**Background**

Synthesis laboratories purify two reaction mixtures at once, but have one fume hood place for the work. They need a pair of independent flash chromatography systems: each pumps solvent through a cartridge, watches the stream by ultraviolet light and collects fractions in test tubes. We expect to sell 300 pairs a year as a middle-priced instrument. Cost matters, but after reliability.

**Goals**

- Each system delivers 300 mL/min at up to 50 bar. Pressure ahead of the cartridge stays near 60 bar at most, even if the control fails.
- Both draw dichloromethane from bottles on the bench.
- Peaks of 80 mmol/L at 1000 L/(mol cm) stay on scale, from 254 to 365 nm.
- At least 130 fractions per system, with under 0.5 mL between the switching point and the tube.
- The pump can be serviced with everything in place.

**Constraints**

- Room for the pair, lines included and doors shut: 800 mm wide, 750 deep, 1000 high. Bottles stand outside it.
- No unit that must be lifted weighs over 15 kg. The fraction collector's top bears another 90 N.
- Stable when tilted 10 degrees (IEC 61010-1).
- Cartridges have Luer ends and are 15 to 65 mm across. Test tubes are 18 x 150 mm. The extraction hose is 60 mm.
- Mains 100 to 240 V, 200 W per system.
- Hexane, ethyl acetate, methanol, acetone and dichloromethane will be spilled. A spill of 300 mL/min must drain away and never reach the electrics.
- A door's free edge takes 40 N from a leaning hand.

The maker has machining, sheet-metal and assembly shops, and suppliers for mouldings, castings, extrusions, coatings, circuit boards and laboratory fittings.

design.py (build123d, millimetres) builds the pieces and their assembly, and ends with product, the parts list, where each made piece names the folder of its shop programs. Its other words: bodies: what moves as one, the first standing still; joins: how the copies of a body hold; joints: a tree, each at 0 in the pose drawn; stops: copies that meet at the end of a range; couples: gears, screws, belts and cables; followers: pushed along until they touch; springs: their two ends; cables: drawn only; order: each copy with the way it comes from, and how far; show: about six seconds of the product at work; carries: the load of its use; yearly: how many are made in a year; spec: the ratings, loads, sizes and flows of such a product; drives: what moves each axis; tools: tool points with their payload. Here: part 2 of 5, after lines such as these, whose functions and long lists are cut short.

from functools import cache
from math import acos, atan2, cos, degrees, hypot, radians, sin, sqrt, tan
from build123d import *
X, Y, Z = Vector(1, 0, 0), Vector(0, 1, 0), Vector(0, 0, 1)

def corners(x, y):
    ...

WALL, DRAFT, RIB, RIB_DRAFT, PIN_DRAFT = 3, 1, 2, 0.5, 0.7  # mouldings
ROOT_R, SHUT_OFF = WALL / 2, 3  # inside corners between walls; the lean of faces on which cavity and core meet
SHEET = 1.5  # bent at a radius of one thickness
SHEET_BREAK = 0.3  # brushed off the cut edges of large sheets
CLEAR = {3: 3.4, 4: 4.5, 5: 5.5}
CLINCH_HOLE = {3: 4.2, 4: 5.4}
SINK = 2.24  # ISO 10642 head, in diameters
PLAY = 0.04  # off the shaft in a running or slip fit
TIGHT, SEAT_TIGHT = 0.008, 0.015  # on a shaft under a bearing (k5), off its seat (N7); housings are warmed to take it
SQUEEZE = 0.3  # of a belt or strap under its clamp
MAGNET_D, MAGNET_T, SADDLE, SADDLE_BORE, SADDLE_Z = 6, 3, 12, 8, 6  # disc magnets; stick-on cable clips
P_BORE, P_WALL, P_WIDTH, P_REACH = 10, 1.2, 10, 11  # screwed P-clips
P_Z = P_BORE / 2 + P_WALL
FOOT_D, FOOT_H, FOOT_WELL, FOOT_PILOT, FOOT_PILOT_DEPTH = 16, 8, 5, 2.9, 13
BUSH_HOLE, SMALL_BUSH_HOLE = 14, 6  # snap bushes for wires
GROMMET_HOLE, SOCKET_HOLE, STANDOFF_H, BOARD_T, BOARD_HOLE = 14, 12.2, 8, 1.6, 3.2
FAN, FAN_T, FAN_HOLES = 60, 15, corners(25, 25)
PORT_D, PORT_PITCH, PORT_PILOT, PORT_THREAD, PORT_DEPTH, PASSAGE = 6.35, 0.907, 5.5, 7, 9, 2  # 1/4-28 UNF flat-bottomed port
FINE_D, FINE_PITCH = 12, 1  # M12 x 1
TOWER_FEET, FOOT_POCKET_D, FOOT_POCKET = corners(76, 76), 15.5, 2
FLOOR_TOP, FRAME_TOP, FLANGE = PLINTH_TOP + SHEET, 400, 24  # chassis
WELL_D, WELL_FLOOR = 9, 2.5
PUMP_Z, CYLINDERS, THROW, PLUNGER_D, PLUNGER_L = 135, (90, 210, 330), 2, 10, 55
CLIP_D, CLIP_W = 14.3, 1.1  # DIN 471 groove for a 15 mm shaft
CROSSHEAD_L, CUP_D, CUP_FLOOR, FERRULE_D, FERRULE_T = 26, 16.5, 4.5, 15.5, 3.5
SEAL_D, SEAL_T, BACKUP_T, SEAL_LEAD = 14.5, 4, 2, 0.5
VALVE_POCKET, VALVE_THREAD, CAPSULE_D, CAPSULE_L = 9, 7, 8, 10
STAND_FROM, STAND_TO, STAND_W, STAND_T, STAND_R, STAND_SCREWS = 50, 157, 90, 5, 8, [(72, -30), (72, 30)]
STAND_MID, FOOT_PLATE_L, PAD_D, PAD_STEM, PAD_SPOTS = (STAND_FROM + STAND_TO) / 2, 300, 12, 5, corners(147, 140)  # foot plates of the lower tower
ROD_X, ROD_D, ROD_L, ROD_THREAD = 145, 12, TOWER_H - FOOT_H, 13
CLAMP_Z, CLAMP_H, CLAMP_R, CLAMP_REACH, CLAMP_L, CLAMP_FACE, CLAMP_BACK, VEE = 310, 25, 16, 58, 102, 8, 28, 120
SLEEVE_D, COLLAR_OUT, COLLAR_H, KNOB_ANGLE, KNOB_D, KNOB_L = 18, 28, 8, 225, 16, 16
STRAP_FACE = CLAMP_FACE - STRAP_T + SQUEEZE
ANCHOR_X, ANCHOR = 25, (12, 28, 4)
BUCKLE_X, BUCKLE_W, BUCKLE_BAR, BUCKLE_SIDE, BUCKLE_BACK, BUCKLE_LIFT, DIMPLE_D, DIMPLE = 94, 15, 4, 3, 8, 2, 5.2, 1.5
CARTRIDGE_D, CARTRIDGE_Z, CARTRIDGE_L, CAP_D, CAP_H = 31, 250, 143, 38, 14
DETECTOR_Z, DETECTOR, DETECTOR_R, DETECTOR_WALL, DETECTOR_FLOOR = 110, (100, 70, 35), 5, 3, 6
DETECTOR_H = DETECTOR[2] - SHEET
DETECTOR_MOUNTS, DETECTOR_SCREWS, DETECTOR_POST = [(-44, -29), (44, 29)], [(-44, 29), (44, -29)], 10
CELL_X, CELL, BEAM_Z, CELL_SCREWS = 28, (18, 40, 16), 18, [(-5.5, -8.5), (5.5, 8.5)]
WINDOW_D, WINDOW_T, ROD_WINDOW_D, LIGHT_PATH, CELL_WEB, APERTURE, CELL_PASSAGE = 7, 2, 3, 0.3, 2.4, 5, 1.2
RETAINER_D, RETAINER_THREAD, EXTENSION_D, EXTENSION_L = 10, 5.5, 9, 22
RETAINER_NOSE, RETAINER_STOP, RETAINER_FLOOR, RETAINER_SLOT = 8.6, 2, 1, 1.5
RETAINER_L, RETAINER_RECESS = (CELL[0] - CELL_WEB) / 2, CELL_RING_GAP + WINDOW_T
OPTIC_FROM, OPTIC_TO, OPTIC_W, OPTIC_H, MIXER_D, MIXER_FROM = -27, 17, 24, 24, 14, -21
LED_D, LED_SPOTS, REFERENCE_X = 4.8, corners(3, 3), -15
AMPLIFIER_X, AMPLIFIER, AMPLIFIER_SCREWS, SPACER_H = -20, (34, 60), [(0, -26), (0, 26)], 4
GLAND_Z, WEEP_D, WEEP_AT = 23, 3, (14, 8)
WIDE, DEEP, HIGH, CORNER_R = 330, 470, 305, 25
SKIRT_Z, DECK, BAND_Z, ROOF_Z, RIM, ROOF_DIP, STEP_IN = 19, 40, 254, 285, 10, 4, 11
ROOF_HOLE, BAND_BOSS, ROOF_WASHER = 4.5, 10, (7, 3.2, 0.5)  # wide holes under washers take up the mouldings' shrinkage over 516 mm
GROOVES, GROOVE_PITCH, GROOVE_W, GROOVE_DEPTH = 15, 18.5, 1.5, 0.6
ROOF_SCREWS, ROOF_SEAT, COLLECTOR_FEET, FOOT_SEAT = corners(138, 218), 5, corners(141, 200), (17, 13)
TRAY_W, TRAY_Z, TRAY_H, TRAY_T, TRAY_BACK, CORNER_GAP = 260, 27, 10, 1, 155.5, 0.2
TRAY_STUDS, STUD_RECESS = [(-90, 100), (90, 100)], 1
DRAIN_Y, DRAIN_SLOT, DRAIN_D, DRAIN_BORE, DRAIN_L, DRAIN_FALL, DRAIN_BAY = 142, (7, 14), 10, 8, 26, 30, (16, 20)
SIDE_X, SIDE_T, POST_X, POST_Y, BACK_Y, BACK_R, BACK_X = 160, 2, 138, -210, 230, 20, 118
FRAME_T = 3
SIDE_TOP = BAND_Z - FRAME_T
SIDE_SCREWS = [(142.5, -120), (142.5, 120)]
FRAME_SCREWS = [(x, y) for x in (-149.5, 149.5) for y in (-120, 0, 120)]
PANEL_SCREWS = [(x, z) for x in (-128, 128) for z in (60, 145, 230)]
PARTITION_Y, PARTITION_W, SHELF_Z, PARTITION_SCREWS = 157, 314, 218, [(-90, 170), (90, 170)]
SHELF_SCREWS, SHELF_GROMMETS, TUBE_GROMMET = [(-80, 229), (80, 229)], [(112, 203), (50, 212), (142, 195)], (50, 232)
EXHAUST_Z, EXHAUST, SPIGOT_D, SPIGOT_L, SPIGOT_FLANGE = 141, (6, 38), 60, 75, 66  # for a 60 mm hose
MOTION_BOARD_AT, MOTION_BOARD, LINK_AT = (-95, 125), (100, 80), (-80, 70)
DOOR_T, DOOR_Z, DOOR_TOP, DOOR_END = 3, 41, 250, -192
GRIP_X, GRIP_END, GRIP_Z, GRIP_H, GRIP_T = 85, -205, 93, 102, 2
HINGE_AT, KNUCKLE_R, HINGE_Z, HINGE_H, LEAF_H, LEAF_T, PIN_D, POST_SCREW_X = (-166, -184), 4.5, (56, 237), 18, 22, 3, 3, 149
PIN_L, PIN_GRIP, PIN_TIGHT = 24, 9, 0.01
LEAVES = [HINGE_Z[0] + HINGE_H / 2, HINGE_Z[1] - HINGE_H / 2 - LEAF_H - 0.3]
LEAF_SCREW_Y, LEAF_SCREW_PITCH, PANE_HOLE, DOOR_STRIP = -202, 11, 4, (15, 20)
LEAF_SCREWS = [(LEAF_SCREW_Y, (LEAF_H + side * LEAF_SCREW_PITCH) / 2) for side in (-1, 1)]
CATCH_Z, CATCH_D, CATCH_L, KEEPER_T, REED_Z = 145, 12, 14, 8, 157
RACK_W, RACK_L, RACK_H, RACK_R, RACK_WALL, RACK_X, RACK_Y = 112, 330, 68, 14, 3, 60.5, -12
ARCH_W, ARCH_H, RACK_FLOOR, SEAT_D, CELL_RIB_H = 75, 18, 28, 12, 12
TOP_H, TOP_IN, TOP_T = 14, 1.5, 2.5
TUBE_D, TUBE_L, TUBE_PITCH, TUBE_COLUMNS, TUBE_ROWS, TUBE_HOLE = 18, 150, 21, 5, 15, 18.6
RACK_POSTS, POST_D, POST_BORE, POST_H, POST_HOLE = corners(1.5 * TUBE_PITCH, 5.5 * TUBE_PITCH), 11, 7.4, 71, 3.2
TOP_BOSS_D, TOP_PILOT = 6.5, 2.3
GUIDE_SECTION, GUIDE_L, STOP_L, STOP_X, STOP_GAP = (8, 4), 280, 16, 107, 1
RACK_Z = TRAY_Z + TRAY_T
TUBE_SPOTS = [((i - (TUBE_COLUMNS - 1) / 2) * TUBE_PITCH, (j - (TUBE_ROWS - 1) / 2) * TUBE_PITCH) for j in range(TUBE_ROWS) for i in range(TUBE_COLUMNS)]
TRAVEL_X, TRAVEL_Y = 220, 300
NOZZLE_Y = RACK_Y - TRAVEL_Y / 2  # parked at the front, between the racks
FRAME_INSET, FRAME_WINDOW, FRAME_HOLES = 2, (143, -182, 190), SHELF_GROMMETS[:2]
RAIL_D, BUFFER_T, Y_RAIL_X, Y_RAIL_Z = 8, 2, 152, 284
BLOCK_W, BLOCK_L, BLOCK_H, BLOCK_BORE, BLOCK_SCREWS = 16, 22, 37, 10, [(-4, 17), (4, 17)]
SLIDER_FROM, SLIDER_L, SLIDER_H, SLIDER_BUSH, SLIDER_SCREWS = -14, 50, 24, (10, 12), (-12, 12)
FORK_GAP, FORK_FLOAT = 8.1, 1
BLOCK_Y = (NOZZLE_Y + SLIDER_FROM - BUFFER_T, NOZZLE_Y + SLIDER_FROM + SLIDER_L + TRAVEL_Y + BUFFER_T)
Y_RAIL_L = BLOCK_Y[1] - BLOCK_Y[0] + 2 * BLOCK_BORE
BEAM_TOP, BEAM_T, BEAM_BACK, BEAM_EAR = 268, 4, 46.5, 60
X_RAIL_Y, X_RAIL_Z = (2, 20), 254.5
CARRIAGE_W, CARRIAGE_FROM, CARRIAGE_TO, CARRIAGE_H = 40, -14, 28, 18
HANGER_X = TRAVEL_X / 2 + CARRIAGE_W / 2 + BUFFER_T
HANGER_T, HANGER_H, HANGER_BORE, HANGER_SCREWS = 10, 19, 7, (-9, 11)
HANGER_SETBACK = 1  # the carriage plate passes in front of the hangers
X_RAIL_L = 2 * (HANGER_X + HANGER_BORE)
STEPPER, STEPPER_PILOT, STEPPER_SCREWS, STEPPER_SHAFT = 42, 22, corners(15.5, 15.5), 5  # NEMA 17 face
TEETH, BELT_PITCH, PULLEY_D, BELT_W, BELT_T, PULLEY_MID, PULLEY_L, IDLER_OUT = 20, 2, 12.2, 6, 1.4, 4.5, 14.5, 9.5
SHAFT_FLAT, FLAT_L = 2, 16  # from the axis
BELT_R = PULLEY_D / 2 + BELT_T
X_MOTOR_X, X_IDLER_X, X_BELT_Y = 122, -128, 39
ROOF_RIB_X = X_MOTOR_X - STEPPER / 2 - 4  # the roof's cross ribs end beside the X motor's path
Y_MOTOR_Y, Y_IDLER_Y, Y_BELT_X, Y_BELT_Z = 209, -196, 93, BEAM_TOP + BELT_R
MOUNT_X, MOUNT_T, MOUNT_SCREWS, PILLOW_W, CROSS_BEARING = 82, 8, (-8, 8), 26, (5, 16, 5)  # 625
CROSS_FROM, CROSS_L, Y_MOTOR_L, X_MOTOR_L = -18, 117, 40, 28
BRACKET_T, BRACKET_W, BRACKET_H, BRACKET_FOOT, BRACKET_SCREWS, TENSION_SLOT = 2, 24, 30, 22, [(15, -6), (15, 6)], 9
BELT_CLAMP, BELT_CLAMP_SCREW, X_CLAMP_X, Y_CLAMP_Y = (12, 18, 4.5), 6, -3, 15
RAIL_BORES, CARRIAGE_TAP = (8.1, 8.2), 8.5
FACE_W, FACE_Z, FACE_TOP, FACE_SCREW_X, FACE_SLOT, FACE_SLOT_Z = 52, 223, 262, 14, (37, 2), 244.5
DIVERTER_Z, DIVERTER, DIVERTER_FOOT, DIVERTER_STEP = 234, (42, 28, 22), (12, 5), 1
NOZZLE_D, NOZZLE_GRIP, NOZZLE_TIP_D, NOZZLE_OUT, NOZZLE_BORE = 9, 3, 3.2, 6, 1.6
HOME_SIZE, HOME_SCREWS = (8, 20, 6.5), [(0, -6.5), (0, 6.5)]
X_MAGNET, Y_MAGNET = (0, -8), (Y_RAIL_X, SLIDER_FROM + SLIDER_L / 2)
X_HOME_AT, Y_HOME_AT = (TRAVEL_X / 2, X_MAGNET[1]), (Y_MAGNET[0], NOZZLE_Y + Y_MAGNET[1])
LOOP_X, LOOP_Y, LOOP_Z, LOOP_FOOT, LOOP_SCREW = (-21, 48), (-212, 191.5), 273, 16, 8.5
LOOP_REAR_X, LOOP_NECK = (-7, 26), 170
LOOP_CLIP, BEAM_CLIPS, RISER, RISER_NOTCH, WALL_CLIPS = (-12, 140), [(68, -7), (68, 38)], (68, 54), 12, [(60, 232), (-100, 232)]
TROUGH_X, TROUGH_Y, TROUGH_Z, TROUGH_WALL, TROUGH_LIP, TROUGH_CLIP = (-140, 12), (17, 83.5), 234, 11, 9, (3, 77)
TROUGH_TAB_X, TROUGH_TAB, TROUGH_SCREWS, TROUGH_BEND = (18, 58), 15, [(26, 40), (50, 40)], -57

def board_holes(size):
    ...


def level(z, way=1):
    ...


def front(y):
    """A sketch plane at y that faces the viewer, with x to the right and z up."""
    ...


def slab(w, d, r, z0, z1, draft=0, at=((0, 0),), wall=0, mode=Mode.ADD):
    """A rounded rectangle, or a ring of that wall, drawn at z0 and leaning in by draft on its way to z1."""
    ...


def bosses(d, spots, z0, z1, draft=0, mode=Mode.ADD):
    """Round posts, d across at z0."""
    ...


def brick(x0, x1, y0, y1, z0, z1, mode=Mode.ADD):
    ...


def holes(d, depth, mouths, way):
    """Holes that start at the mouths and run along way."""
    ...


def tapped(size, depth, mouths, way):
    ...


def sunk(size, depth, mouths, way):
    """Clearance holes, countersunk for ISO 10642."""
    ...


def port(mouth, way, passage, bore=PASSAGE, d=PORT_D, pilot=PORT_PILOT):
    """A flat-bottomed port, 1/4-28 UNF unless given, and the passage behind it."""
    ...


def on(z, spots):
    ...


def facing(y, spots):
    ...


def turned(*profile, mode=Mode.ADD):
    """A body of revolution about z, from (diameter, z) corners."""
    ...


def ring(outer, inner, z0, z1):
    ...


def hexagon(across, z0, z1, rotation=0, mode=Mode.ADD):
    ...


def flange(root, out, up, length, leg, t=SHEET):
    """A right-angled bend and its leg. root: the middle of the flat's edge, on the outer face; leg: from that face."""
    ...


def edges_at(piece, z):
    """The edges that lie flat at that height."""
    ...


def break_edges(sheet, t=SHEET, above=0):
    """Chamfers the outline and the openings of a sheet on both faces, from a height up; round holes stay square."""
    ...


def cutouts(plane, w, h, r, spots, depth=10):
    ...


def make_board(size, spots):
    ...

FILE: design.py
# ======== Cartridge stand ========

def make_stand_plate():
    with BuildPart() as plate:
        slab(STAND_TO - STAND_FROM, STAND_W, STAND_R, 0, STAND_T, at=[((STAND_FROM + STAND_TO) / 2, 0)])
        sunk(4, STAND_T, on(0, STAND_SCREWS), Z)
        sunk(5, STAND_T, [(ROD_X, 0, 0)], Z)
    return plate.part


def make_foot_plate():
    """One on each side under the lower tower, whose own feet pass through it; the right one bears the stand's rod. The origin is in its middle."""
    with BuildPart() as plate:
        slab(STAND_TO - STAND_FROM, FOOT_PLATE_L, STAND_R, 0, STAND_T)
        for d, spots in ((FOOT_D + 2, TOWER_FEET), (PAD_STEM, PAD_SPOTS)):
            holes(d, STAND_T, on(0, [(x - STAND_MID, y) for x, y in spots if x > 0]), Z)
        sunk(4, STAND_T, on(0, [(x - STAND_MID, y) for x, y in STAND_SCREWS]), Z)
        sunk(5, STAND_T, [(ROD_X - STAND_MID, 0, 0)], Z)
    return plate.part


def make_stand_rod():
    with BuildPart() as rod:
        turned((0, 0), (ROD_D, 0), (ROD_D, ROD_L - 0.5), (ROD_D - 1, ROD_L), (0, ROD_L))
        tapped(5, ROD_THREAD, [(0, 0, 0)], Z)
    return rod.part


def make_clamp_block():
    """The vee takes cartridges of 15 to 65 mm, 4 to 330 g; the origin is on the rod."""
    apex = CARTRIDGE_D / 2 / sin(radians(VEE / 2))
    mouth = (apex - CLAMP_FACE) * tan(radians(VEE / 2))
    with BuildPart() as block:
        with BuildSketch() as plan:
            Polygon((-CLAMP_R, -CLAMP_R), (CLAMP_R, -CLAMP_R), (CLAMP_R, CLAMP_FACE), (CLAMP_REACH - mouth, CLAMP_FACE), (CLAMP_REACH, apex), (CLAMP_REACH + mouth, CLAMP_FACE),
                    (CLAMP_L, CLAMP_FACE), (CLAMP_L, CLAMP_BACK), (-CLAMP_R, CLAMP_BACK), align=None)
            fillet(plan.vertices().filter_by(lambda v: v.X < CLAMP_R + 1 and abs(v.Y - CLAMP_FACE) > 1), 8)
            fillet(plan.vertices().filter_by(lambda v: abs(v.X - CLAMP_REACH) < 1 or hypot(v.X - CLAMP_R, v.Y - CLAMP_FACE) < 1), 5.5)
        extrude(amount=CLAMP_H)
        holes(SLEEVE_D, CLAMP_H, [(0, 0, 0)], Z)
        tapped(4, 10, [(ANCHOR_X, CLAMP_FACE, CLAMP_H / 2)], Y)
        holes(DIMPLE_D, DIMPLE, [(BUCKLE_X, CLAMP_BACK, CLAMP_H / 2)], -Y)  # keeps the slack buckle on
    return block.part


def make_clamp_sleeve():
    d, top = SLEEVE_D - PLAY, CLAMP_H + COLLAR_H
    with BuildPart() as sleeve:
        turned((0, 0), (d - 1, 0), (d, 0.5), (d, CLAMP_H), (COLLAR_OUT, CLAMP_H), (COLLAR_OUT, top - 0.5), (COLLAR_OUT - 1, top), (0, top))
        holes(ROD_D + 0.1, top, [(0, 0, 0)], Z)
        holes(5, COLLAR_OUT / 2, [(0, 0, CLAMP_H + COLLAR_H / 2)], X)
    return sleeve.part


def make_strap_anchor():
    with BuildPart() as anchor:
        slab(*ANCHOR[:2], 2, 0, ANCHOR[2])
        holes(CLEAR[4], ANCHOR[2], [(0, 0, 0)], Z)
    return anchor.part


def make_buckle():
    """A frame round block and strap: the thumb screw in its back draws its front bar onto the strap. z runs along the strap."""
    h, back = CLAMP_H + 0.6, CLAMP_BACK + BUCKLE_LIFT
    y0, y1 = STRAP_FACE - BUCKLE_BAR, back + BUCKLE_BACK
    with BuildPart() as buckle:
        slab(h + 2 * BUCKLE_SIDE, y1 - y0, 2, 0, BUCKLE_W, at=[(0, (y0 + y1) / 2)])
        slab(h, back - STRAP_FACE, 2.2, 0, BUCKLE_W, at=[(0, (back + STRAP_FACE) / 2)], mode=Mode.SUBTRACT)
        holes(5, BUCKLE_BACK, [(0, y1, BUCKLE_W / 2)], -Y)
    return buckle.part


# ======== UV detector ========

def make_detector_case():
    w, d = (size - 2 * DETECTOR_WALL for size in DETECTOR[:2])
    post = DETECTOR_POST - DETECTOR_WALL + 1
    with BuildPart() as case:
        slab(*DETECTOR[:2], DETECTOR_R, 0, DETECTOR_H)
        with BuildSketch(level(DETECTOR_FLOOR)) as pocket:
            RectangleRounded(w, d - 2 * post, 5.5)
            RectangleRounded(w - 2 * post, d, 5.5)
        extrude(amount=DETECTOR_H, mode=Mode.SUBTRACT)
        holes(EXTENSION_D + 0.3, DETECTOR[1], [(CELL_X, DETECTOR[1] / 2, BEAM_Z)], -Y)
        holes(WEEP_D, DETECTOR_WALL, [(WEEP_AT[0], -DETECTOR[1] / 2, WEEP_AT[1])], Y)
        holes(SOCKET_HOLE, DETECTOR_WALL, [(AMPLIFIER_X, DETECTOR[1] / 2, GLAND_Z)], -Y)
        holes(CLEAR[3], DETECTOR_H, on(0, DETECTOR_MOUNTS), Z)
        tapped(3, 8, on(DETECTOR_H, DETECTOR_SCREWS), -Z)
        holes(3, DETECTOR_FLOOR, on(0, detector_floor_screws()), Z)
    return case.part


def detector_floor_screws():
    return [(CELL_X + x, y) for x, y in CELL_SCREWS] + [(AMPLIFIER_X + x, y) for x, y in AMPLIFIER_SCREWS]


def make_detector_cover():
    with BuildPart() as cover:
        slab(*DETECTOR[:2], DETECTOR_R, 0, SHEET)
        holes(CLEAR[3], SHEET, on(0, DETECTOR_MOUNTS + DETECTOR_SCREWS), Z)
    return cover.part


def make_optical_block():
    """Bare aluminium: its chamber mixes the light of four LEDs, which goes only through the cell. The origin is in the cell's light path."""
    floor = DETECTOR_FLOOR - BEAM_Z
    with BuildPart() as block:
        brick(OPTIC_FROM, OPTIC_TO, -OPTIC_W / 2, OPTIC_W / 2, floor, floor + OPTIC_H)
        brick(-CELL[0] / 2 - 0.1, CELL[0] / 2 + 0.1, -OPTIC_W, OPTIC_W, -CELL[2] / 2, OPTIC_H, Mode.SUBTRACT)
        holes(MIXER_D, OPTIC_TO - MIXER_FROM, [(OPTIC_TO, 0, 0)], -X)
        holes(LED_D, MIXER_FROM - OPTIC_FROM, [(OPTIC_FROM, y, z) for y, z in LED_SPOTS], X)
        holes(LED_D, OPTIC_W / 2, [(REFERENCE_X, -OPTIC_W / 2, 0)], Y)
        holes(CLEAR[3], OPTIC_H, on(floor, CELL_SCREWS), Z)
    return block.part


def make_flow_cell():
    """Two rod windows stand 0.3 apart in the stream: a peak of 33 mM at 1000 L/(mol cm) reads 1 AU."""
    w, length, h = CELL
    with BuildPart() as cell:
        Box(*CELL)
        for side in (-1, 1):
            port((0, side * length / 2, 0), -Y * side, length / 2, CELL_PASSAGE)
            for d, depth in ((RETAINER_D, RETAINER_THREAD), (RETAINER_D - FINE_PITCH, RETAINER_L), (APERTURE, w / 2)):  # M10 x 1
                holes(d, depth, [(side * w / 2, 0, 0)], -X * side)
        holes(CLEAR[3], h, on(h / 2, CELL_SCREWS), -Z)
    return cell.part


def make_window_retainer():
    """Its nose seats on the cell's web, steel on steel, and the O-ring holds the window back on its floor: no torque or creep changes the light path."""
    bore = RETAINER_RECESS + RETAINER_FLOOR
    with BuildPart() as retainer:
        turned((0, 0), (RETAINER_NOSE, 0), (RETAINER_NOSE, RETAINER_RECESS), (RETAINER_D, RETAINER_RECESS + 0.7), (RETAINER_D, RETAINER_L), (0, RETAINER_L))
        for d, z0, z1 in ((WINDOW_D + 0.1, 0, RETAINER_RECESS), (RETAINER_STOP, 0, bore), (APERTURE, bore, RETAINER_L)):
            holes(d, z1 - z0, [(0, 0, z0)], Z)
        brick(-RETAINER_D, RETAINER_D, -RETAINER_SLOT / 2, RETAINER_SLOT / 2, RETAINER_L - RETAINER_SLOT, RETAINER_L, Mode.SUBTRACT)
    return retainer.part


def make_amplifier_board():
    return make_board(AMPLIFIER, AMPLIFIER_SCREWS)


# ======== Fraction collector ========

def outline(inset, z0, z1, draft=0, wall=0, mode=Mode.ADD):
    """The collector's plan, set in from its outside."""
    slab(WIDE - 2 * inset, DEEP - 2 * inset, CORNER_R - inset, z0, z1, draft, wall=wall, mode=mode)


def base_screws():
    return [(side * x, y) for x, y in SIDE_SCREWS for side in (-1, 1)] + PARTITION_SCREWS


def make_base():
    under, well_w, well_back = DECK - WALL, TRAY_W + 2, TRAY_BACK + 1
    well_l = well_back + WALL + DEEP / 2 - 2
    (bay_w, bay_l), (foot_x, foot_y) = DRAIN_BAY, COLLECTOR_FEET[3]
    drain_from, drain_to = DRAIN_Y - DRAIN_SLOT[1], well_back + bay_l - 1
    with BuildPart() as base:
        outline(0, SKIRT_Z, DECK, DRAFT)
        fillet(base.edges().group_by(Axis.Z)[-1], 2)
        outline(WALL, SKIRT_Z, under, DRAFT, mode=Mode.SUBTRACT)
        slab(well_w + 2 * WALL, well_l, 0, under, TRAY_Z - WALL, DRAFT, [(0, well_back + WALL - well_l / 2)])
        slab(bay_w + 2 * WALL, bay_l + WALL, 0, under, TRAY_Z - WALL, DRAFT, [(0, well_back + (bay_l + WALL) / 2)])
        outline(STEP_IN, under, FOOT_H, RIB_DRAFT, WALL)
        fillet(edges_at(base, under), ROOT_R)
        fillet(edges_at(base, TRAY_Z - WALL).filter_by(Axis.X).sort_by(Axis.Y)[:3], ROOT_R)
        slab(RIB, well_l - STEP_IN, 0, TRAY_Z - WALL, 10, RIB_DRAFT, [(x, well_back + WALL - (well_l - STEP_IN) / 2 - 1) for x in (-RACK_X, RACK_X)])
        slab(WIDE - 2 * STEP_IN - WALL, RIB, 0, under, 10, RIB_DRAFT, [(0, y) for y in (-150, -50, 50)])
        bosses(FOOT_SEAT[0], COLLECTOR_FEET, under, FOOT_H, RIB_DRAFT)  # a ring over each foot's rim, tied to the wall
        bosses(FOOT_SEAT[1], COLLECTOR_FEET, FOOT_H, under, RIB_DRAFT, Mode.SUBTRACT)
        slab(WIDE / 2 - STEP_IN - WALL / 2 - foot_x, RIB, 0, under, FOOT_H, RIB_DRAFT, corners((WIDE / 2 - STEP_IN - WALL / 2 + foot_x) / 2, foot_y))
        bosses(8, COLLECTOR_FEET, under, FOOT_H, DRAFT)
        slab(well_w, DEEP, 0, DECK, TRAY_Z, DRAFT, [(0, well_back - DEEP / 2)], mode=Mode.SUBTRACT)
        slab(bay_w, bay_l + 2, 0, DECK, TRAY_Z, DRAFT, [(0, well_back + bay_l / 2 - 1)], mode=Mode.SUBTRACT)  # the drain spout's way
        fillet(edges_at(base, TRAY_Z).sort_by(Axis.Y)[1:], ROOT_R)
        slab(bay_w - 2, drain_to - drain_from, 0, TRAY_Z, TRAY_Z - WALL, at=[(0, (drain_from + drain_to) / 2)], mode=Mode.SUBTRACT)
        slab(bay_w, 3 * WALL, 0, FOOT_H, SKIRT_Z - 1, DRAFT, [(0, DEEP / 2 - STEP_IN - WALL / 2)], mode=Mode.SUBTRACT)
        bosses(FOOT_PILOT, COLLECTOR_FEET, FOOT_H, FOOT_H + FOOT_PILOT_DEPTH, PIN_DRAFT, Mode.SUBTRACT)
        bosses(4.5, COLLECTOR_FEET, DECK, FOOT_H + FOOT_PILOT_DEPTH + RIB, PIN_DRAFT, Mode.SUBTRACT)
        bosses(6.4, TRAY_STUDS, TRAY_Z, TRAY_Z - STUD_RECESS, 5, Mode.SUBTRACT)
        holes(CLEAR[4], WALL, on(TRAY_Z, TRAY_STUDS), -Z)
        holes(CLEAR[4], WALL, on(DECK, base_screws()), -Z)
    return base.part


def make_tray(brushed=True):
    """Its four corners are welded tight and its rim is brushed after bending; the beads are left off."""
    bend, t = 2 * TRAY_T, TRAY_T
    w, y0, y1 = TRAY_W / 2 - bend, bend - DEEP / 2, TRAY_BACK - bend
    with BuildPart() as tray:
        brick(-w, w, y0, y1, TRAY_Z, RACK_Z)
        for side, y in ((-1, y0), (1, y1)):
            flange((0, y, TRAY_Z), Y * side, Z, 2 * w - t, TRAY_H, t)
            flange((side * w, (y0 + y1) / 2, TRAY_Z), X * side, Z, y1 - y0 - t, TRAY_H, t)
            brick(-w - bend, w + bend, y + side * t, y + side * bend, TRAY_Z + bend + 0.5, TRAY_Z + TRAY_H)
            brick(side * (w + t), side * (w + bend), y0 - t + CORNER_GAP, y1 + t - CORNER_GAP, TRAY_Z + bend + 0.5, TRAY_Z + TRAY_H)
        with BuildSketch(level(TRAY_Z)):  # the drain
            with Locations((0, DRAIN_Y)):
                SlotOverall(DRAIN_SLOT[1], DRAIN_SLOT[0], rotation=90)
        extrude(amount=t, mode=Mode.SUBTRACT)
        if brushed:
            chamfer(edges_at(tray, TRAY_Z + TRAY_H), SHEET_BREAK)
    return tray.part


def make_drain_spout():
    """Mitred to lie under the tray's floor, for a 10 mm hose; it passes 750 mL/min before the tray is full."""
    with BuildPart() as spout:
        ring(DRAIN_D, DRAIN_BORE, -DRAIN_L, DRAIN_L)
        split(bisect_by=Plane((0, 0, 0), Y, (-cos(radians(DRAIN_FALL)), 0, sin(radians(DRAIN_FALL)))))
    return spout.part


def make_rack_guide():
    with BuildPart() as guide:
        slab(GUIDE_SECTION[0], GUIDE_L, 0, 0, GUIDE_SECTION[1])
    return guide.part


def make_rack_stop():
    """Stands before a rack's outer leg and leaves the grip arch open; the rack drops in between it and the tray's rear rim."""
    with BuildPart() as stop:
        slab(GUIDE_SECTION[0], STOP_L, 0, 0, GUIDE_SECTION[1])
    return stop.part


def make_wall(side):
    """A side wall with its front post; side is 1 on the right and -1 on the left."""
    t, bend, x = SIDE_T, 2 * SIDE_T, side * SIDE_X
    with BuildPart() as wall:
        slab(2 * SIDE_X, 2 * DEEP, BACK_R, DECK, SIDE_TOP, at=[(0, BACK_Y - DEEP)], wall=t)
        brick(side * BACK_X, side * WIDE, POST_Y + bend, DEEP, 0, HIGH, Mode.INTERSECT)
        flange((x, POST_Y + bend, (DECK + SIDE_TOP) / 2), -Y, -X * side, SIDE_TOP - DECK, SIDE_X - POST_X, t)
        for y, z, way, length, leg in ((0, SIDE_TOP, 1, 360, 17), *[(y, DECK, -1, 30, 26) for _, y in SIDE_SCREWS]):
            brick(x, x - side * t, y - length / 2, y + length / 2, z, z - way * bend, Mode.SUBTRACT)
            for edge in (-1, 1):
                brick(x, x - side * t, y + edge * length / 2, y + edge * (length / 2 + t), z, z - way * (bend + t), Mode.SUBTRACT)
            flange((x, y, z - way * bend), Z * way, -X * side, length, leg, t)
        holes(CLINCH_HOLE[4], t, [(side * u, y, DECK) for u, y in SIDE_SCREWS], Z)
        holes(CLINCH_HOLE[3], t, on(SIDE_TOP, [spot for spot in FRAME_SCREWS if spot[0] * side > 0]), -Z)
        holes(CLINCH_HOLE[3], t, facing(BACK_Y, [spot for spot in PANEL_SCREWS if spot[0] * side > 0]), -Y)
        if side < 0:
            holes(CLINCH_HOLE[4], t, [(-POST_SCREW_X, POST_Y, z) for z in HINGE_Z], Y)
        else:
            holes(4, t, on(SIDE_TOP, y_home_screws()), -Z)
            holes(CLEAR[4], t, [(POST_SCREW_X, POST_Y, CATCH_Z)], Y)
            holes(SMALL_BUSH_HOLE, t, [(POST_SCREW_X, POST_Y, REED_Z)], Y)
    return wall.part


def make_left_wall():
    return make_wall(-1)


def make_right_wall():
    return make_wall(1)


def make_partition():
    """The chamber's back wall and the shelf over the electronics."""
    bend, w = 2 * SHEET, PARTITION_W / 2
    shelf_end = BACK_Y - bend
    with BuildPart() as partition:
        brick(-w, w, PARTITION_Y, PARTITION_Y + SHEET, DECK + bend, SHELF_Z - bend)
        flange((0, PARTITION_Y, DECK + bend), -Z, Y, 250, FLANGE)
        flange((0, PARTITION_Y, SHELF_Z - bend), Z, Y, PARTITION_W, shelf_end - PARTITION_Y)
        with BuildSketch(level(SHELF_Z)):
            for side in (-1, 1):
                Polygon(*[(side * w, shelf_end - 22), (side * w, shelf_end), (side * (w - 22), shelf_end)][::side], align=None)
        extrude(amount=-SHEET, mode=Mode.SUBTRACT)
        for x, _ in SHELF_SCREWS:
            flange((x, shelf_end, SHELF_Z - SHEET), Y, Z, 24, 20)
        cutouts(front(PARTITION_Y), *EXHAUST, 2, [(k * (EXHAUST[0] + 2), EXHAUST_Z) for k in range(-2, 3)], SHEET)  # the fan's guard
        holes(CLINCH_HOLE[4], SHEET, [(x, PARTITION_Y, EXHAUST_Z + z) for x, z in FAN_HOLES], Y)
        holes(CLINCH_HOLE[3], SHEET, [(MOTION_BOARD_AT[0] + x, PARTITION_Y, MOTION_BOARD_AT[1] + z) for x, z in board_holes(MOTION_BOARD)], Y)
        holes(CLINCH_HOLE[4], SHEET, on(DECK, PARTITION_SCREWS), Z)
        holes(CLINCH_HOLE[3], SHEET, facing(BACK_Y, SHELF_SCREWS), -Y)
        holes(GROMMET_HOLE, SHEET, on(SHELF_Z, SHELF_GROMMETS), -Z)
    return partition.part


def make_rear_panel(brushed=True):
    with BuildPart() as panel:
        with BuildSketch(front(BACK_Y)):
            with Locations((0, (DECK + SIDE_TOP) / 2)):
                RectangleRounded(2 * POST_X, SIDE_TOP - DECK - 2, 2)
            with Locations((-MOTION_BOARD_AT[0] * 0.8, MOTION_BOARD_AT[1]), (MOTION_BOARD_AT[0] * 0.8, MOTION_BOARD_AT[1])), GridLocations(8, 0, 7, 1):
                SlotOverall(40, 4, rotation=90, mode=Mode.SUBTRACT)
        extrude(amount=-SHEET)
        for d, spots in ((CLEAR[3] + 0.4, PANEL_SCREWS + SHELF_SCREWS), (SPIGOT_D + 1, [(0, EXHAUST_Z)]), (GROMMET_HOLE, [TUBE_GROMMET]), (SOCKET_HOLE, [LINK_AT])):
            holes(d, SHEET, facing(BACK_Y, spots), Y)
        if brushed:
            break_edges(panel)
    return panel.part


def make_exhaust_spigot():
    with BuildPart() as spigot:
        slab(SPIGOT_FLANGE, SPIGOT_FLANGE, 6, 0, WALL, DRAFT)
        bosses(SPIGOT_D, [(0, 0)], WALL, SPIGOT_L, RIB_DRAFT)
        bosses(SPIGOT_D - 5, [(0, 0)], 0, SPIGOT_L, RIB_DRAFT, Mode.SUBTRACT)
        holes(CLEAR[4], WALL, on(0, FAN_HOLES), Z)
    return spigot.part


def make_band():
    with BuildPart() as band:
        outline(0, BAND_Z, ROOF_Z, RIB_DRAFT)
        outline(WALL, BAND_Z, ROOF_Z, RIB_DRAFT, mode=Mode.SUBTRACT)
        reach = DEEP / 2 - WALL / 2 - ROOF_SCREWS[3][1]
        slab(RIB + 0.5, reach, 0, ROOF_Z, BAND_Z, RIB_DRAFT, corners(ROOF_SCREWS[3][0], ROOF_SCREWS[3][1] + reach / 2))
        bosses(BAND_BOSS, ROOF_SCREWS, ROOF_Z, BAND_Z, DRAFT)
        bosses(ROOF_HOLE + 0.7, ROOF_SCREWS, BAND_Z, ROOF_Z, PIN_DRAFT, Mode.SUBTRACT)
    return band.part


def make_roof():
    dip = HIGH - ROOF_DIP
    with BuildPart() as roof:
        outline(0, ROOF_Z, HIGH, DRAFT)
        fillet(roof.edges().group_by(Axis.Z)[-1], 2.5)
        outline(WALL, ROOF_Z, HIGH - WALL, DRAFT, mode=Mode.SUBTRACT)
        outline(RIM - WALL + 0.5, HIGH - WALL, dip - WALL, 5)
        outline(RIM, HIGH, dip, 5, mode=Mode.SUBTRACT)
        slab(GROOVE_W, 2 * (ROOF_SCREWS[3][1] - WELL_D), 0, dip, dip - GROOVE_DEPTH, 15, [((i - (GROOVES - 1) / 2) * GROOVE_PITCH, 0) for i in range(GROOVES)], mode=Mode.SUBTRACT)
        slab(RIB, DEEP - WALL, 0, dip - WALL, ROOF_Z + 4, DRAFT, [(x, 0) for x in (-20, 20, 70)])
        slab(2 * ROOF_RIB_X, RIB, 0, dip - WALL, ROOF_Z + 4, DRAFT, [(0, y) for y in (-140, -40, 60, 160)])
        bosses(WELL_D + 2 * RIB, ROOF_SCREWS, dip - WALL, ROOF_Z, DRAFT)
        bosses(WELL_D, ROOF_SCREWS, dip, ROOF_Z + ROOF_SEAT, DRAFT, Mode.SUBTRACT)
        holes(ROOF_HOLE, ROOF_SEAT, on(ROOF_Z, ROOF_SCREWS), Z)
    return roof.part


def door_screws(x):
    return [(x, y, leaf + z) for leaf in LEAVES for y, z in LEAF_SCREWS]


def make_door(drilled=True):
    """At each hinge the pane is clamped flat between leaf and strip; the screws stand clear in plain holes, 10 from its edge."""
    with BuildPart() as door:
        outline(0, DOOR_Z, DOOR_TOP, wall=DOOR_T)
        brick(-WIDE, WIDE, DOOR_END, DEEP, 0, HIGH, Mode.SUBTRACT)
        if drilled:
            holes(PANE_HOLE, DOOR_T, door_screws(-WIDE / 2), X)
    return door.part


def strip_screws():
    return [(0, side * LEAF_SCREW_PITCH / 2) for side in (-1, 1)]


def make_door_strip():
    with BuildPart() as strip:
        slab(*DOOR_STRIP, 2, 0, SHEET)
        holes(3, SHEET, on(0, strip_screws()), Z)
    return strip.part


def make_door_grip():
    with BuildPart() as grip:
        outline(-GRIP_T, GRIP_Z, GRIP_Z + GRIP_H, wall=GRIP_T)
        brick(GRIP_X, WIDE, -DEEP, GRIP_END, 0, HIGH, Mode.INTERSECT)
        fillet(grip.edges().filter_by(Axis.Y).group_by(Axis.X)[0], 4)
    return grip.part


def make_keeper():
    face = POST_Y - CATCH_L
    with BuildPart() as keeper:
        outline(DOOR_T, 0, KEEPER_T)
        brick(POST_SCREW_X - 12, POST_SCREW_X + 6, -DEEP, face, 0, KEEPER_T, Mode.INTERSECT)
    return keeper.part


def make_fixed_leaf():
    """Wraps the left post; the hinge pin is pressed half way into its knuckle on the bench."""
    (x, y), skin, nose = HINGE_AT, -SIDE_X - 1.6, POST_Y - LEAF_T
    with BuildPart() as leaf:
        with BuildSketch() as plan:
            Polygon((-POST_X, POST_Y), (-SIDE_X, POST_Y), (-SIDE_X, y + KNUCKLE_R), (x, y + KNUCKLE_R), (x, y - KNUCKLE_R), (skin, y - KNUCKLE_R), (skin, nose), (-POST_X, nose), align=None)
            fillet(plan.vertices().filter_by(lambda v: abs(v.X - skin) < 0.1 or hypot(v.X + SIDE_X, v.Y - POST_Y) < 0.1), 3.2)
            with Locations(HINGE_AT):
                Circle(KNUCKLE_R)
        extrude(amount=HINGE_H / 2, both=True)
        holes(PIN_D - PIN_TIGHT, HINGE_H, [(x, y, HINGE_H / 2)], -Z)
        holes(CLEAR[4], LEAF_T, [(-POST_SCREW_X, nose, 0)], Y)
    return leaf.part

def make_door_leaf():
    (x, y), pane = HINGE_AT, -WIDE / 2
    with BuildPart() as leaf:
        with BuildSketch() as plan:
            Polygon((x - KNUCKLE_R, y), (x - KNUCKLE_R, POST_Y), (pane, POST_Y), (pane, y), align=None)
            with Locations(HINGE_AT):
                Circle(KNUCKLE_R)
            fillet(plan.vertices().filter_by(lambda v: abs(v.X - pane) < 0.1 and POST_Y < v.Y < y), 3.2)
        extrude(amount=LEAF_H)
        holes(PIN_D + 0.05, LEAF_H, [(x, y, 0)], Z)
        sunk(3, pane - x + KNUCKLE_R, [(x - KNUCKLE_R, *spot) for spot in LEAF_SCREWS], X)
    return leaf.part


def make_motion_board():
    return make_board(MOTION_BOARD, board_holes(MOTION_BOARD))


# ======== Racks ========

def grip_arch(mode):
    """Runs through both ends of the rack. Its sides lean as far as the mould's shut-off needs."""
    with BuildSketch(Plane.XZ) as arch:
        Trapezoid(ARCH_W, ARCH_H, 90 - SHUT_OFF, align=(Align.CENTER, Align.MIN))
        fillet(arch.vertices().group_by(Axis.Y)[-1], 4)
    extrude(arch.sketch, amount=RACK_L, both=True, mode=mode)


def make_rack_body():
    """A grid of ribs on its floor holds each tube's lower end, and keeps its mouth within 4.5 of the nozzle's axis. Four screws in hollow posts hold the top."""
    w, length, r, under = RACK_W - 2 * RACK_WALL, RACK_L - 2 * RACK_WALL, RACK_R - RACK_WALL, RACK_FLOOR - TOP_T
    lean = 2 * RACK_H * tan(radians(RIB_DRAFT))
    with BuildPart() as body:
        slab(RACK_W, RACK_L, RACK_R, 0, RACK_H, RIB_DRAFT)
        slab(w, length, r, 0, under, RIB_DRAFT, mode=Mode.SUBTRACT)
        slab(w + 1 - lean, length + 1 - lean, r, RACK_H, RACK_FLOOR, RIB_DRAFT, mode=Mode.SUBTRACT)
        slab(w, RIB, 0, RACK_FLOOR, RACK_FLOOR + CELL_RIB_H, RIB_DRAFT, [(0, (j - TUBE_ROWS / 2) * TUBE_PITCH) for j in range(TUBE_ROWS + 1)])
        slab(RIB, TUBE_ROWS * TUBE_PITCH, 0, RACK_FLOOR, RACK_FLOOR + CELL_RIB_H, RIB_DRAFT, [((i - TUBE_COLUMNS / 2) * TUBE_PITCH, 0) for i in range(1, TUBE_COLUMNS)])
        grip_arch(Mode.SUBTRACT)
        holes(SEAT_D, TOP_T, on(RACK_FLOOR, TUBE_SPOTS), -Z)
        bosses(POST_D, RACK_POSTS, RACK_FLOOR, POST_H, PIN_DRAFT)
        bosses(POST_BORE, RACK_POSTS, under, POST_H - TOP_T, PIN_DRAFT, Mode.SUBTRACT)
        holes(POST_HOLE, TOP_T, on(POST_H, RACK_POSTS), -Z)
    return body.part


def make_rack_top():
    w, length, r = RACK_W - 2 * TOP_IN, RACK_L - 2 * TOP_IN, RACK_R - TOP_IN
    with BuildPart() as top:
        slab(w, length, r, 0, TOP_H, RIB_DRAFT)
        fillet(top.edges().group_by(Axis.Z)[-1], 1.5)
        slab(w - 3.4, length - 3.4, r - 1.7, 0, -2.5)  # tongue
        slab(w - 5.4, length - 5.4, r - 2.7, -2.5, TOP_H - TOP_T, RIB_DRAFT, mode=Mode.SUBTRACT)
        holes(TUBE_HOLE, TOP_T, on(TOP_H, TUBE_SPOTS), -Z)
        bosses(TOP_BOSS_D, RACK_POSTS, TOP_H - TOP_T, POST_H - RACK_H, DRAFT)
        bosses(TOP_PILOT, RACK_POSTS, POST_H - RACK_H, TOP_H - TOP_T, PIN_DRAFT, Mode.SUBTRACT)
    return top.part


# ======== Gantry: 20 teeth at 2 mm give 40 mm a turn, 0.2 mm a full step ========

def rail_block_places():
    return [Pos(side * Y_RAIL_X, y, BAND_Z) * Rot(0, 0, turn) for y, turn in zip(BLOCK_Y, (180, 0)) for side in (-1, 1)]


def bracket_places():
    return [Pos(side * (Y_BELT_X - IDLER_OUT), Y_IDLER_Y, BAND_Z) * Rot(0, 0, turn) for side, turn in ((-1, 0), (1, 180))]


def y_home_screws():
    return [(Y_HOME_AT[0] + x, Y_HOME_AT[1] + y) for x, y in HOME_SCREWS]


def loop_screws():
    return [(x, y + side * LOOP_SCREW) for side, y, (x0, x1) in zip((-1, 1), LOOP_Y, (LOOP_X, LOOP_REAR_X)) for x in (x0 + LOOP_SCREW, x1 - LOOP_SCREW)]


def frame_taps():
    spots = [(place * Pos(spot)).position for place in rail_block_places() for spot in BLOCK_SCREWS]
    spots += [(place * Pos(spot)).position for place in bracket_places() for spot in BRACKET_SCREWS]
    return [(p.X, p.Y) for p in spots] + ROOF_SCREWS + y_home_screws() + loop_screws()


def mount_screws():
    return [(side * (MOUNT_X - MOUNT_T / 2), Y_MOTOR_Y + y) for side in (-1, 1) for y in MOUNT_SCREWS]


def make_gantry_frame(brushed=True):
    w, y0, y1 = FRAME_WINDOW
    with BuildPart() as frame:
        outline(FRAME_INSET, 0, FRAME_T)
        slab(2 * w, y1 - y0, 2, 0, FRAME_T, at=[(0, (y0 + y1) / 2)], mode=Mode.SUBTRACT)
        slab(RISER_NOTCH, 2 * (NOZZLE_Y + TRAVEL_Y + RISER[1] + RISER_NOTCH / 2 - y1), 2, 0, FRAME_T, at=[(RISER[0], y1)], mode=Mode.SUBTRACT)
        holes(CLEAR[3], FRAME_T, on(0, FRAME_SCREWS + mount_screws()), Z)
        holes(3, FRAME_T, on(0, frame_taps()), Z)
        holes(BUSH_HOLE, FRAME_T, on(0, FRAME_HOLES), Z)
        if brushed:
            break_edges(frame, FRAME_T)
    return frame.part


def make_loop_shelf():
    """Bridges the beam; both solvent tubes and the leads of diverter, X motor and home switch roll on it. They come up beside its narrow rear leg."""
    bend, top = 2 * SHEET, LOOP_Z + SHEET
    with BuildPart() as shelf:
        brick(*LOOP_X, LOOP_Y[0] + bend, LOOP_NECK, LOOP_Z, top)
        brick(*LOOP_REAR_X, LOOP_NECK, LOOP_Y[1] - bend, LOOP_Z, top)
        for side, y, (x0, x1) in zip((-1, 1), LOOP_Y, (LOOP_X, LOOP_REAR_X)):
            flange(((x0 + x1) / 2, y - side * bend, top), Y * side, -Z, x1 - x0, top - BAND_Z - bend)
            flange(((x0 + x1) / 2, y - side * SHEET, BAND_Z + bend), -Z, Y * side, x1 - x0, LOOP_FOOT)
        holes(CLEAR[3], SHEET, on(BAND_Z, loop_screws()), Z)
        holes(3, SHEET, [(LOOP_CLIP[0] + P_REACH, LOOP_CLIP[1], LOOP_Z)], Z)
    return shelf.part


def make_tube_trough():
    """Hangs behind the carriage; the tubes and the diverter's lead roll on it as the carriage moves, and its wall holds their radius."""
    (x0, x1), (y0, y1), (tab0, tab1), bend = TROUGH_X, TROUGH_Y, TROUGH_TAB_X, 2 * SHEET
    top, wall_end, back = TROUGH_Z + SHEET, TROUGH_CLIP[0] - P_WIDTH, BEAM_BACK + bend
    with BuildPart() as trough:
        brick(x0, wall_end, y0 + bend, y1 - bend, TROUGH_Z, top)
        brick(wall_end, x1, y0 + bend, y1 - bend - SHEET, TROUGH_Z, top)
        brick(x1, tab0, y0 + bend, BEAM_BACK - SHEET, TROUGH_Z, top)
        brick(tab0, tab1, y0 + bend, BEAM_BACK, TROUGH_Z, top)
        flange(((x0 + tab1) / 2, y0 + bend, top), -Y, -Z, tab1 - x0, TROUGH_LIP)
        flange(((x0 + wall_end) / 2, y1 - bend, TROUGH_Z), Y, Z, wall_end - x0, TROUGH_WALL)
        flange(((tab0 + tab1) / 2, BEAM_BACK, TROUGH_Z), Y, Z, tab1 - tab0, BEAM_TOP - SHEET - TROUGH_Z)
        flange(((tab0 + tab1) / 2, back, BEAM_TOP - SHEET), Z, -Y, tab1 - tab0, TROUGH_TAB)
        holes(CLEAR[3], SHEET, on(BEAM_TOP, TROUGH_SCREWS), Z)
        holes(3, SHEET, [(TROUGH_CLIP[0], TROUGH_CLIP[1] - P_REACH, TROUGH_Z)], Z)
    return trough.part


def make_rail_block():
    """y = 0 is the face that the rail enters."""
    with BuildPart() as block:
        brick(-BLOCK_W / 2, BLOCK_W / 2, 0, BLOCK_L, 0, BLOCK_H)
        holes(RAIL_D, BLOCK_BORE + 0.5, [(0, 0, Y_RAIL_Z - BAND_Z)], Y)
        holes(CLEAR[3], BLOCK_H, on(0, BLOCK_SCREWS), Z)
    return block.part


def make_rail(length):
    with BuildPart() as rail:
        d, end = RAIL_D - PLAY, length / 2
        turned((0, -end), (d - 0.8, -end), (d, 0.4 - end), (d, end - 0.4), (d - 0.8, end), (0, end))
    return rail.part


def make_y_rail():
    return make_rail(Y_RAIL_L)


def make_x_rail():
    return make_rail(X_RAIL_L)


def make_slider():
    with BuildPart() as slider:
        brick(-BLOCK_W / 2, BLOCK_W / 2, -SLIDER_L / 2, SLIDER_L / 2, 0, SLIDER_H)
        holes(SLIDER_BUSH[0], SLIDER_L, [(0, -SLIDER_L / 2, Y_RAIL_Z - BEAM_TOP)], Y)
        tapped(3, 7, [(0, y, 0) for y in SLIDER_SCREWS], Z)
    return slider.part


def make_floating_slider():
    """An acetal fork: it bears the beam's right end and lets the rail stand 1 mm off, so that the left rail alone guides."""
    rail = Y_RAIL_Z - BEAM_TOP
    with BuildPart() as slider:
        brick(-BLOCK_W / 2, BLOCK_W / 2, -SLIDER_L / 2, SLIDER_L / 2, 0, SLIDER_H)
        brick(-RAIL_D / 2 - FORK_FLOAT, BLOCK_W, -SLIDER_L, SLIDER_L, rail - FORK_GAP / 2, rail + FORK_GAP / 2, Mode.SUBTRACT)
        tapped(3, 7, [(0, y, 0) for y in SLIDER_SCREWS], Z)
    return slider.part


def beam_sunk():
    sliders = [(side * Y_RAIL_X, SLIDER_FROM + SLIDER_L / 2 + y) for side in (-1, 1) for y in SLIDER_SCREWS]
    return sliders + [(X_MOTOR_X + x, X_BELT_Y + y) for x, y in STEPPER_SCREWS]


def hanger_screws():
    return [(side * (HANGER_X + HANGER_T / 2), y) for side in (-1, 1) for y in HANGER_SCREWS]


def y_clamp_screws():
    return [(side * Y_BELT_X + x, Y_CLAMP_Y) for side in (-1, 1) for x in (-BELT_CLAMP_SCREW, BELT_CLAMP_SCREW)]


def beam_taps():
    return hanger_screws() + y_clamp_screws() + TROUGH_SCREWS + [(x + P_REACH, y) for x, y in BEAM_CLIPS] + [(X_HOME_AT[0] + y, X_HOME_AT[1] + x) for x, y in HOME_SCREWS]


def make_beam():
    end, inner, ear = Y_RAIL_X + BLOCK_W / 2, FRAME_WINDOW[0], X_MOTOR_X - STEPPER / 2
    back = SLIDER_FROM + SLIDER_L
    with BuildPart() as beam:
        with BuildSketch() as plan:
            Polygon((-end, SLIDER_FROM), (end, SLIDER_FROM), (end, back), (inner, back), (inner, BEAM_EAR), (ear, BEAM_EAR), (ear, BEAM_BACK), (-ear, BEAM_BACK), (-ear, BEAM_BACK + 5),
                    (-inner, BEAM_BACK + 5), (-inner, back), (-end, back), align=None)
            fillet(plan.vertices(), 1.5)
            with Locations((0, Y_CLAMP_Y)), GridLocations(50, 0, 3, 1):
                RectangleRounded(40, 30, 6, mode=Mode.SUBTRACT)
            with Locations((X_IDLER_X, X_BELT_Y)):
                SlotOverall(TENSION_SLOT, CLEAR[4], mode=Mode.SUBTRACT)
        extrude(amount=BEAM_T)
        holes(STEPPER_PILOT + 0.3, BEAM_T, [(X_MOTOR_X, X_BELT_Y, 0)], Z)
        holes(MAGNET_D + 0.2, BEAM_T, on(0, [Y_MAGNET]), Z)
        holes(3, BEAM_T, on(0, beam_taps()), Z)
        sunk(3, BEAM_T, on(0, beam_sunk()), Z)
    return beam.part


def make_hanger():
    """x = 0 is the face that the rails enter."""
    with BuildPart() as hanger:
        brick(0, HANGER_T, CARRIAGE_FROM + HANGER_SETBACK, CARRIAGE_TO, -HANGER_H / 2, HANGER_H / 2)
        holes(RAIL_D, HANGER_BORE + 0.5, [(0, y, 0) for y in X_RAIL_Y], X)
        holes(CLEAR[3], HANGER_H, [(HANGER_T / 2, y, HANGER_H / 2) for y in HANGER_SCREWS], -Z)
    return hanger.part


def make_carriage():
    """Acetal, running dry on the rails; the rear bore has room for its swelling. The beam just above keeps the magnet in."""
    nose = X_BELT_Y - BELT_R
    with BuildPart() as carriage:
        brick(-CARRIAGE_W / 2, CARRIAGE_W / 2, CARRIAGE_FROM, CARRIAGE_TO, -CARRIAGE_H / 2, CARRIAGE_H / 2)
        brick(X_CLAMP_X - BELT_CLAMP[0] / 2, X_CLAMP_X + BELT_CLAMP[0] / 2, CARRIAGE_TO, nose, -CARRIAGE_H / 2, CARRIAGE_H / 2)
        for d, y in zip(RAIL_BORES, X_RAIL_Y):
            holes(d, CARRIAGE_W, [(CARRIAGE_W / 2, y, 0)], -X)
        holes(MAGNET_D - 0.08, MAGNET_T, on(CARRIAGE_H / 2, [X_MAGNET]), -Z)
        tapped(3, 8, [(side * FACE_SCREW_X, CARRIAGE_FROM, 0) for side in (-1, 1)], Y)
        tapped(3, CARRIAGE_TAP, [(X_CLAMP_X, nose, side * BELT_CLAMP_SCREW) for side in (-1, 1)], -Y)
    return carriage.part


def make_carriage_plate():
    with BuildPart() as plate:
        with BuildSketch(front(CARRIAGE_FROM)):
            with Locations((0, (FACE_Z + FACE_TOP) / 2)):
                RectangleRounded(FACE_W, FACE_TOP - FACE_Z, 3)
            with Locations(*[(side * FACE_SCREW_X, z) for side in (-1, 1) for z in (DIVERTER_Z, X_RAIL_Z)]):
                Circle(CLEAR[3] / 2, mode=Mode.SUBTRACT)
            with Locations((0, FACE_SLOT_Z)):
                SlotOverall(*FACE_SLOT, mode=Mode.SUBTRACT)
        extrude(amount=SHEET)
    return plate.part


def make_nozzle():
    """z = 0 is the floor of the diverter's port. Its tip stands 13 over the tubes, which rise 9 as a rack is lifted out."""
    grip, tip = -PORT_DEPTH - 0.5, -PORT_DEPTH - NOZZLE_OUT
    with BuildPart() as nozzle:
        turned((NOZZLE_BORE, 0), (5, 0), (5, -2.3), (PORT_D, -3), (PORT_D, grip + 2), (5, grip + 2), (5, grip), (NOZZLE_D, grip), (NOZZLE_D, grip - NOZZLE_GRIP),
               (NOZZLE_TIP_D + 2, grip - NOZZLE_GRIP), (NOZZLE_TIP_D, tip), (NOZZLE_BORE, tip))
    return nozzle.part


def make_belt_clamp():
    """Seats on its two feet, with the belt squeezed in the channel between them."""
    with BuildPart() as clamp:
        slab(*BELT_CLAMP[:2], 1, 0, BELT_CLAMP[2])
        slab(BELT_CLAMP[0], BELT_W + 0.4, 0, 0, BELT_T - SQUEEZE, mode=Mode.SUBTRACT)
        holes(CLEAR[3] - 0.2, BELT_CLAMP[2], [(0, side * BELT_CLAMP_SCREW, 0) for side in (-1, 1)], Z)
    return clamp.part


def make_motor_mount():
    """z = 0 is the motor's face, y points up."""
    foot = BAND_Z - Y_BELT_Z
    with BuildPart() as mount:
        brick(-STEPPER / 2, STEPPER / 2, foot, STEPPER / 2, 0, MOUNT_T)
        holes(STEPPER_PILOT + 0.1, MOUNT_T, [(0, 0, 0)], Z)
        holes(CLEAR[3], MOUNT_T, on(0, STEPPER_SCREWS), Z)
        tapped(3, 8, [(x, foot, MOUNT_T / 2) for x in MOUNT_SCREWS], Y)
    return mount.part


def make_pillow_block():
    foot, seat, width = BAND_Z - Y_BELT_Z, CROSS_BEARING[1] - SEAT_TIGHT, CROSS_BEARING[2]
    with BuildPart() as block:
        brick(-PILLOW_W / 2, PILLOW_W / 2, foot, PILLOW_W / 2, 0, MOUNT_T)
        holes(seat, width, [(0, 0, MOUNT_T)], -Z)
        holes(CROSS_BEARING[1] - 4, MOUNT_T, [(0, 0, 0)], Z)
        tapped(3, 8, [(x, foot, MOUNT_T / 2) for x in MOUNT_SCREWS], Y)
    return block.part


def make_cross_shaft():
    with BuildPart() as shaft:
        d = STEPPER_SHAFT - PLAY
        turned((0, 0), (d - 0.6, 0), (d, 0.3), (d, CROSS_L - 0.3), (d - 0.6, CROSS_L), (0, CROSS_L))
        for z in (0, CROSS_L - FLAT_L):
            brick(SHAFT_FLAT, d, -d, d, z, z + FLAT_L, Mode.SUBTRACT)
    return shaft.part


def make_idler_bracket():
    """x = 0 is the face toward the idler; its slot sets the belt's tension."""
    t = BRACKET_T
    with BuildPart() as bracket:
        brick(2 * t, BRACKET_FOOT, -BRACKET_W / 2, BRACKET_W / 2, 0, t)
        flange((2 * t, 0, 0), -X, Z, BRACKET_W, BRACKET_H, t)
        holes(CLEAR[3], t, on(0, BRACKET_SCREWS), Z)
        with BuildSketch(Plane.YZ):
            with Locations((0, Y_BELT_Z - BAND_Z)):
                SlotOverall(TENSION_SLOT, CLEAR[4])
        extrude(amount=t, mode=Mode.SUBTRACT)
    return bracket.part


# ======== Bought parts ========

def make_screw(standard, d, length):
    tip = [(0, -length), (0.77 * d, -length), (d, 0.12 * d - length)]
    with BuildPart() as screw:
        if standard == "ISO4762":
            head = {3: 5.5, 4: 7}[d]
            turned(*tip, (d, 0), (head, 0), (head, 0.9 * d), (0.9 * head, d), (0, d))
            hexagon({3: 2.5, 4: 3}[d], 0.45 * d, d, mode=Mode.SUBTRACT)
        elif standard == "ISO7380":
            turned(*tip, (d, 0), (1.9 * d, 0), (1.9 * d, 0.08 * d), (1.5 * d, 0.36 * d), (0.8 * d, 0.55 * d), (0, 0.55 * d))
            hexagon({3: 2, 4: 2.5}[d], 0.2 * d, d, mode=Mode.SUBTRACT)
        elif standard == "ISO10642":
            turned(*tip, (d, (1 - SINK) * d / 2), (SINK * d, 0), (0, 0))
            hexagon({3: 2, 4: 2.5, 5: 3}[d], -0.4 * d, 0, mode=Mode.SUBTRACT)
        elif standard == "ISO4026":
            turned(*tip, (d, 0), (0, 0))
            hexagon(d / 2, -0.6 * d, 0, mode=Mode.SUBTRACT)
        else:
            turned((0, -length), (0.2 * d, -length), (d, 0.8 * d - length), (d, 0), (1.9 * d, 0), (1.9 * d, 0.48 * d), (1.27 * d, 0.83 * d), (0, 0.83 * d))
    return screw.part


def make_nut(d, across, h):
    with BuildPart() as nut:
        hexagon(across, 0, h)
        holes(d, h, [(0, 0, 0)], Z)
    return nut.part


def make_lock_nut():
    with BuildPart() as nut:
        hexagon(7, 0, 3.2)
        bosses(6.6, [(0, 0)], 3.2, 5)
        holes(4, 5, [(0, 0, 0)], Z)
    return nut.part


def make_cable_clip():
    """The cables run along y."""
    with BuildPart() as clip:
        slab(SADDLE, SADDLE, 1, 0, 1.5)
        slab(SADDLE - 1, SADDLE / 2, 0, 1.5, SADDLE - 0.5)
        holes(SADDLE_BORE, SADDLE, [(0, -SADDLE / 2, SADDLE_Z)], Y)
    return clip.part


def make_p_clip():
    """The origin is under its screw; the lines run along y."""
    with BuildPart() as clip:
        with BuildSketch(Plane.XZ):
            with Locations((-P_REACH, 0)):
                Rectangle(P_REACH + 4.5, 2 * P_WALL, align=(Align.MIN, Align.MIN))
            with Locations((-P_REACH, P_Z)):
                Circle(P_Z)
                Circle(P_BORE / 2, mode=Mode.SUBTRACT)
        extrude(amount=P_WIDTH / 2, both=True)
        holes(BOARD_HOLE, 2 * P_WALL, [(0, 0, 0)], Z)
    return clip.part


def make_ring(outer, inner, h):
    with BuildPart() as part:
        ring(outer, inner, 0, h)
    return part.part


def make_round(*corners_):
    with BuildPart() as part:
        turned(*corners_)
    return part.part


def make_clinch_nut(d):
    body, h = {3: (6.3, 1.5), 4: (7.9, 2)}[d]
    return make_round((d, -0.9), (CLINCH_HOLE[d], -0.9), (CLINCH_HOLE[d], 0), (body, 0), (body, h), (d, h))


def make_race(bearing, outer):
    bore, outside, width = bearing
    split = bore + 0.32 * (outside - bore)
    return make_ring(outside, split + 0.5, width) if outer else make_ring(split, bore, width)


def make_circlip():
    with BuildPart() as clip:
        ring(19, CLIP_D, 0, 1)
        brick(0, 10, -1, 1, 0, 1, Mode.SUBTRACT)
    return clip.part


def make_seal():
    """A spring-loaded U, open toward +z; its lips are drawn as they spread before fitting."""
    inner, outer = PLUNGER_D - 0.4, SEAL_D + 0.4
    return make_round((PLUNGER_D, 0), (SEAL_D, 0), (SEAL_D, 1.5), (outer, SEAL_T), (outer - 1.2, SEAL_T), (SEAL_D - 1.2, 1.5), (PLUNGER_D + 1.2, 1.5), (inner + 1.2, SEAL_T), (inner, SEAL_T), (PLUNGER_D, 1.5))


def make_plunger():
    return make_round((0, 0), (FERRULE_D - 1, 0), (FERRULE_D, 0.5), (FERRULE_D, FERRULE_T), (PLUNGER_D, FERRULE_T), (PLUNGER_D, PLUNGER_L - 0.5), (PLUNGER_D - 1, PLUNGER_L), (0, PLUNGER_L))


def make_o_ring(inner, cord):
    with BuildPart() as seal:
        Torus((inner + cord) / 2, cord / 2)
    return seal.part


def make_check_valve():
    """Passes toward +z. Its spring shuts the ball with 22 mN, 33 times the ball's weight, so it seals whichever way up."""
    with BuildPart() as valve:
        turned((PASSAGE, 0), (CAPSULE_D, 0), (CAPSULE_D, CAPSULE_L), (PASSAGE, CAPSULE_L), (PASSAGE, 8), (4.6, 8), (4.6, 3), (PASSAGE, 3))
        with Locations((0, 0, 5)):
            Sphere(1.6)
        brick(-3, 3, -0.4, 0.4, 6.4, 6.7)
    return valve.part


def make_inline(d, length, bore):
    """A 1/4-28 UNF nose below z = 0, and a port at the other end."""
    with BuildPart() as body:
        turned((0, -PORT_DEPTH), (5.2, -PORT_DEPTH), (5.2, -6), (PORT_D, -6), (PORT_D, 1), (d, 1), (d, length - 6), (0, length - 6))
        hexagon(11, length - 6, length)
        port((0, 0, length), -Z, length + PORT_DEPTH, bore)
    return body.part


def make_barb(d, shank, across, outer, bore, length):
    """z = 0 is the face that its shank enters."""
    with BuildPart() as barb:
        turned((0, -shank), (d, -shank), (d, 0), (0.85 * outer, 0), (0.85 * outer, 0.7 * length), (outer, 0.7 * length), (0.85 * outer, length), (0, length))
        hexagon(across, 0, length / 4)
        holes(bore, length + shank, [(0, 0, -shank)], Z)
    return barb.part


def make_grease_nipple():
    with BuildPart() as nipple:
        turned((0, -5.5), (6, -5.5), (6, 0), (4.8, 0), (4.8, 6), (6.5, 7.5), (6.5, 8.5), (4, 10.5), (0, 10.5))
        hexagon(7, 0, 3)
    return nipple.part


def make_grease_relief():
    with BuildPart() as fitting:
        turned((0, -5.5), (6, -5.5), (6, 0), (6, 6), (4, 6), (4, 7), (0, 7))
        hexagon(7, 0, 4)
    return fitting.part
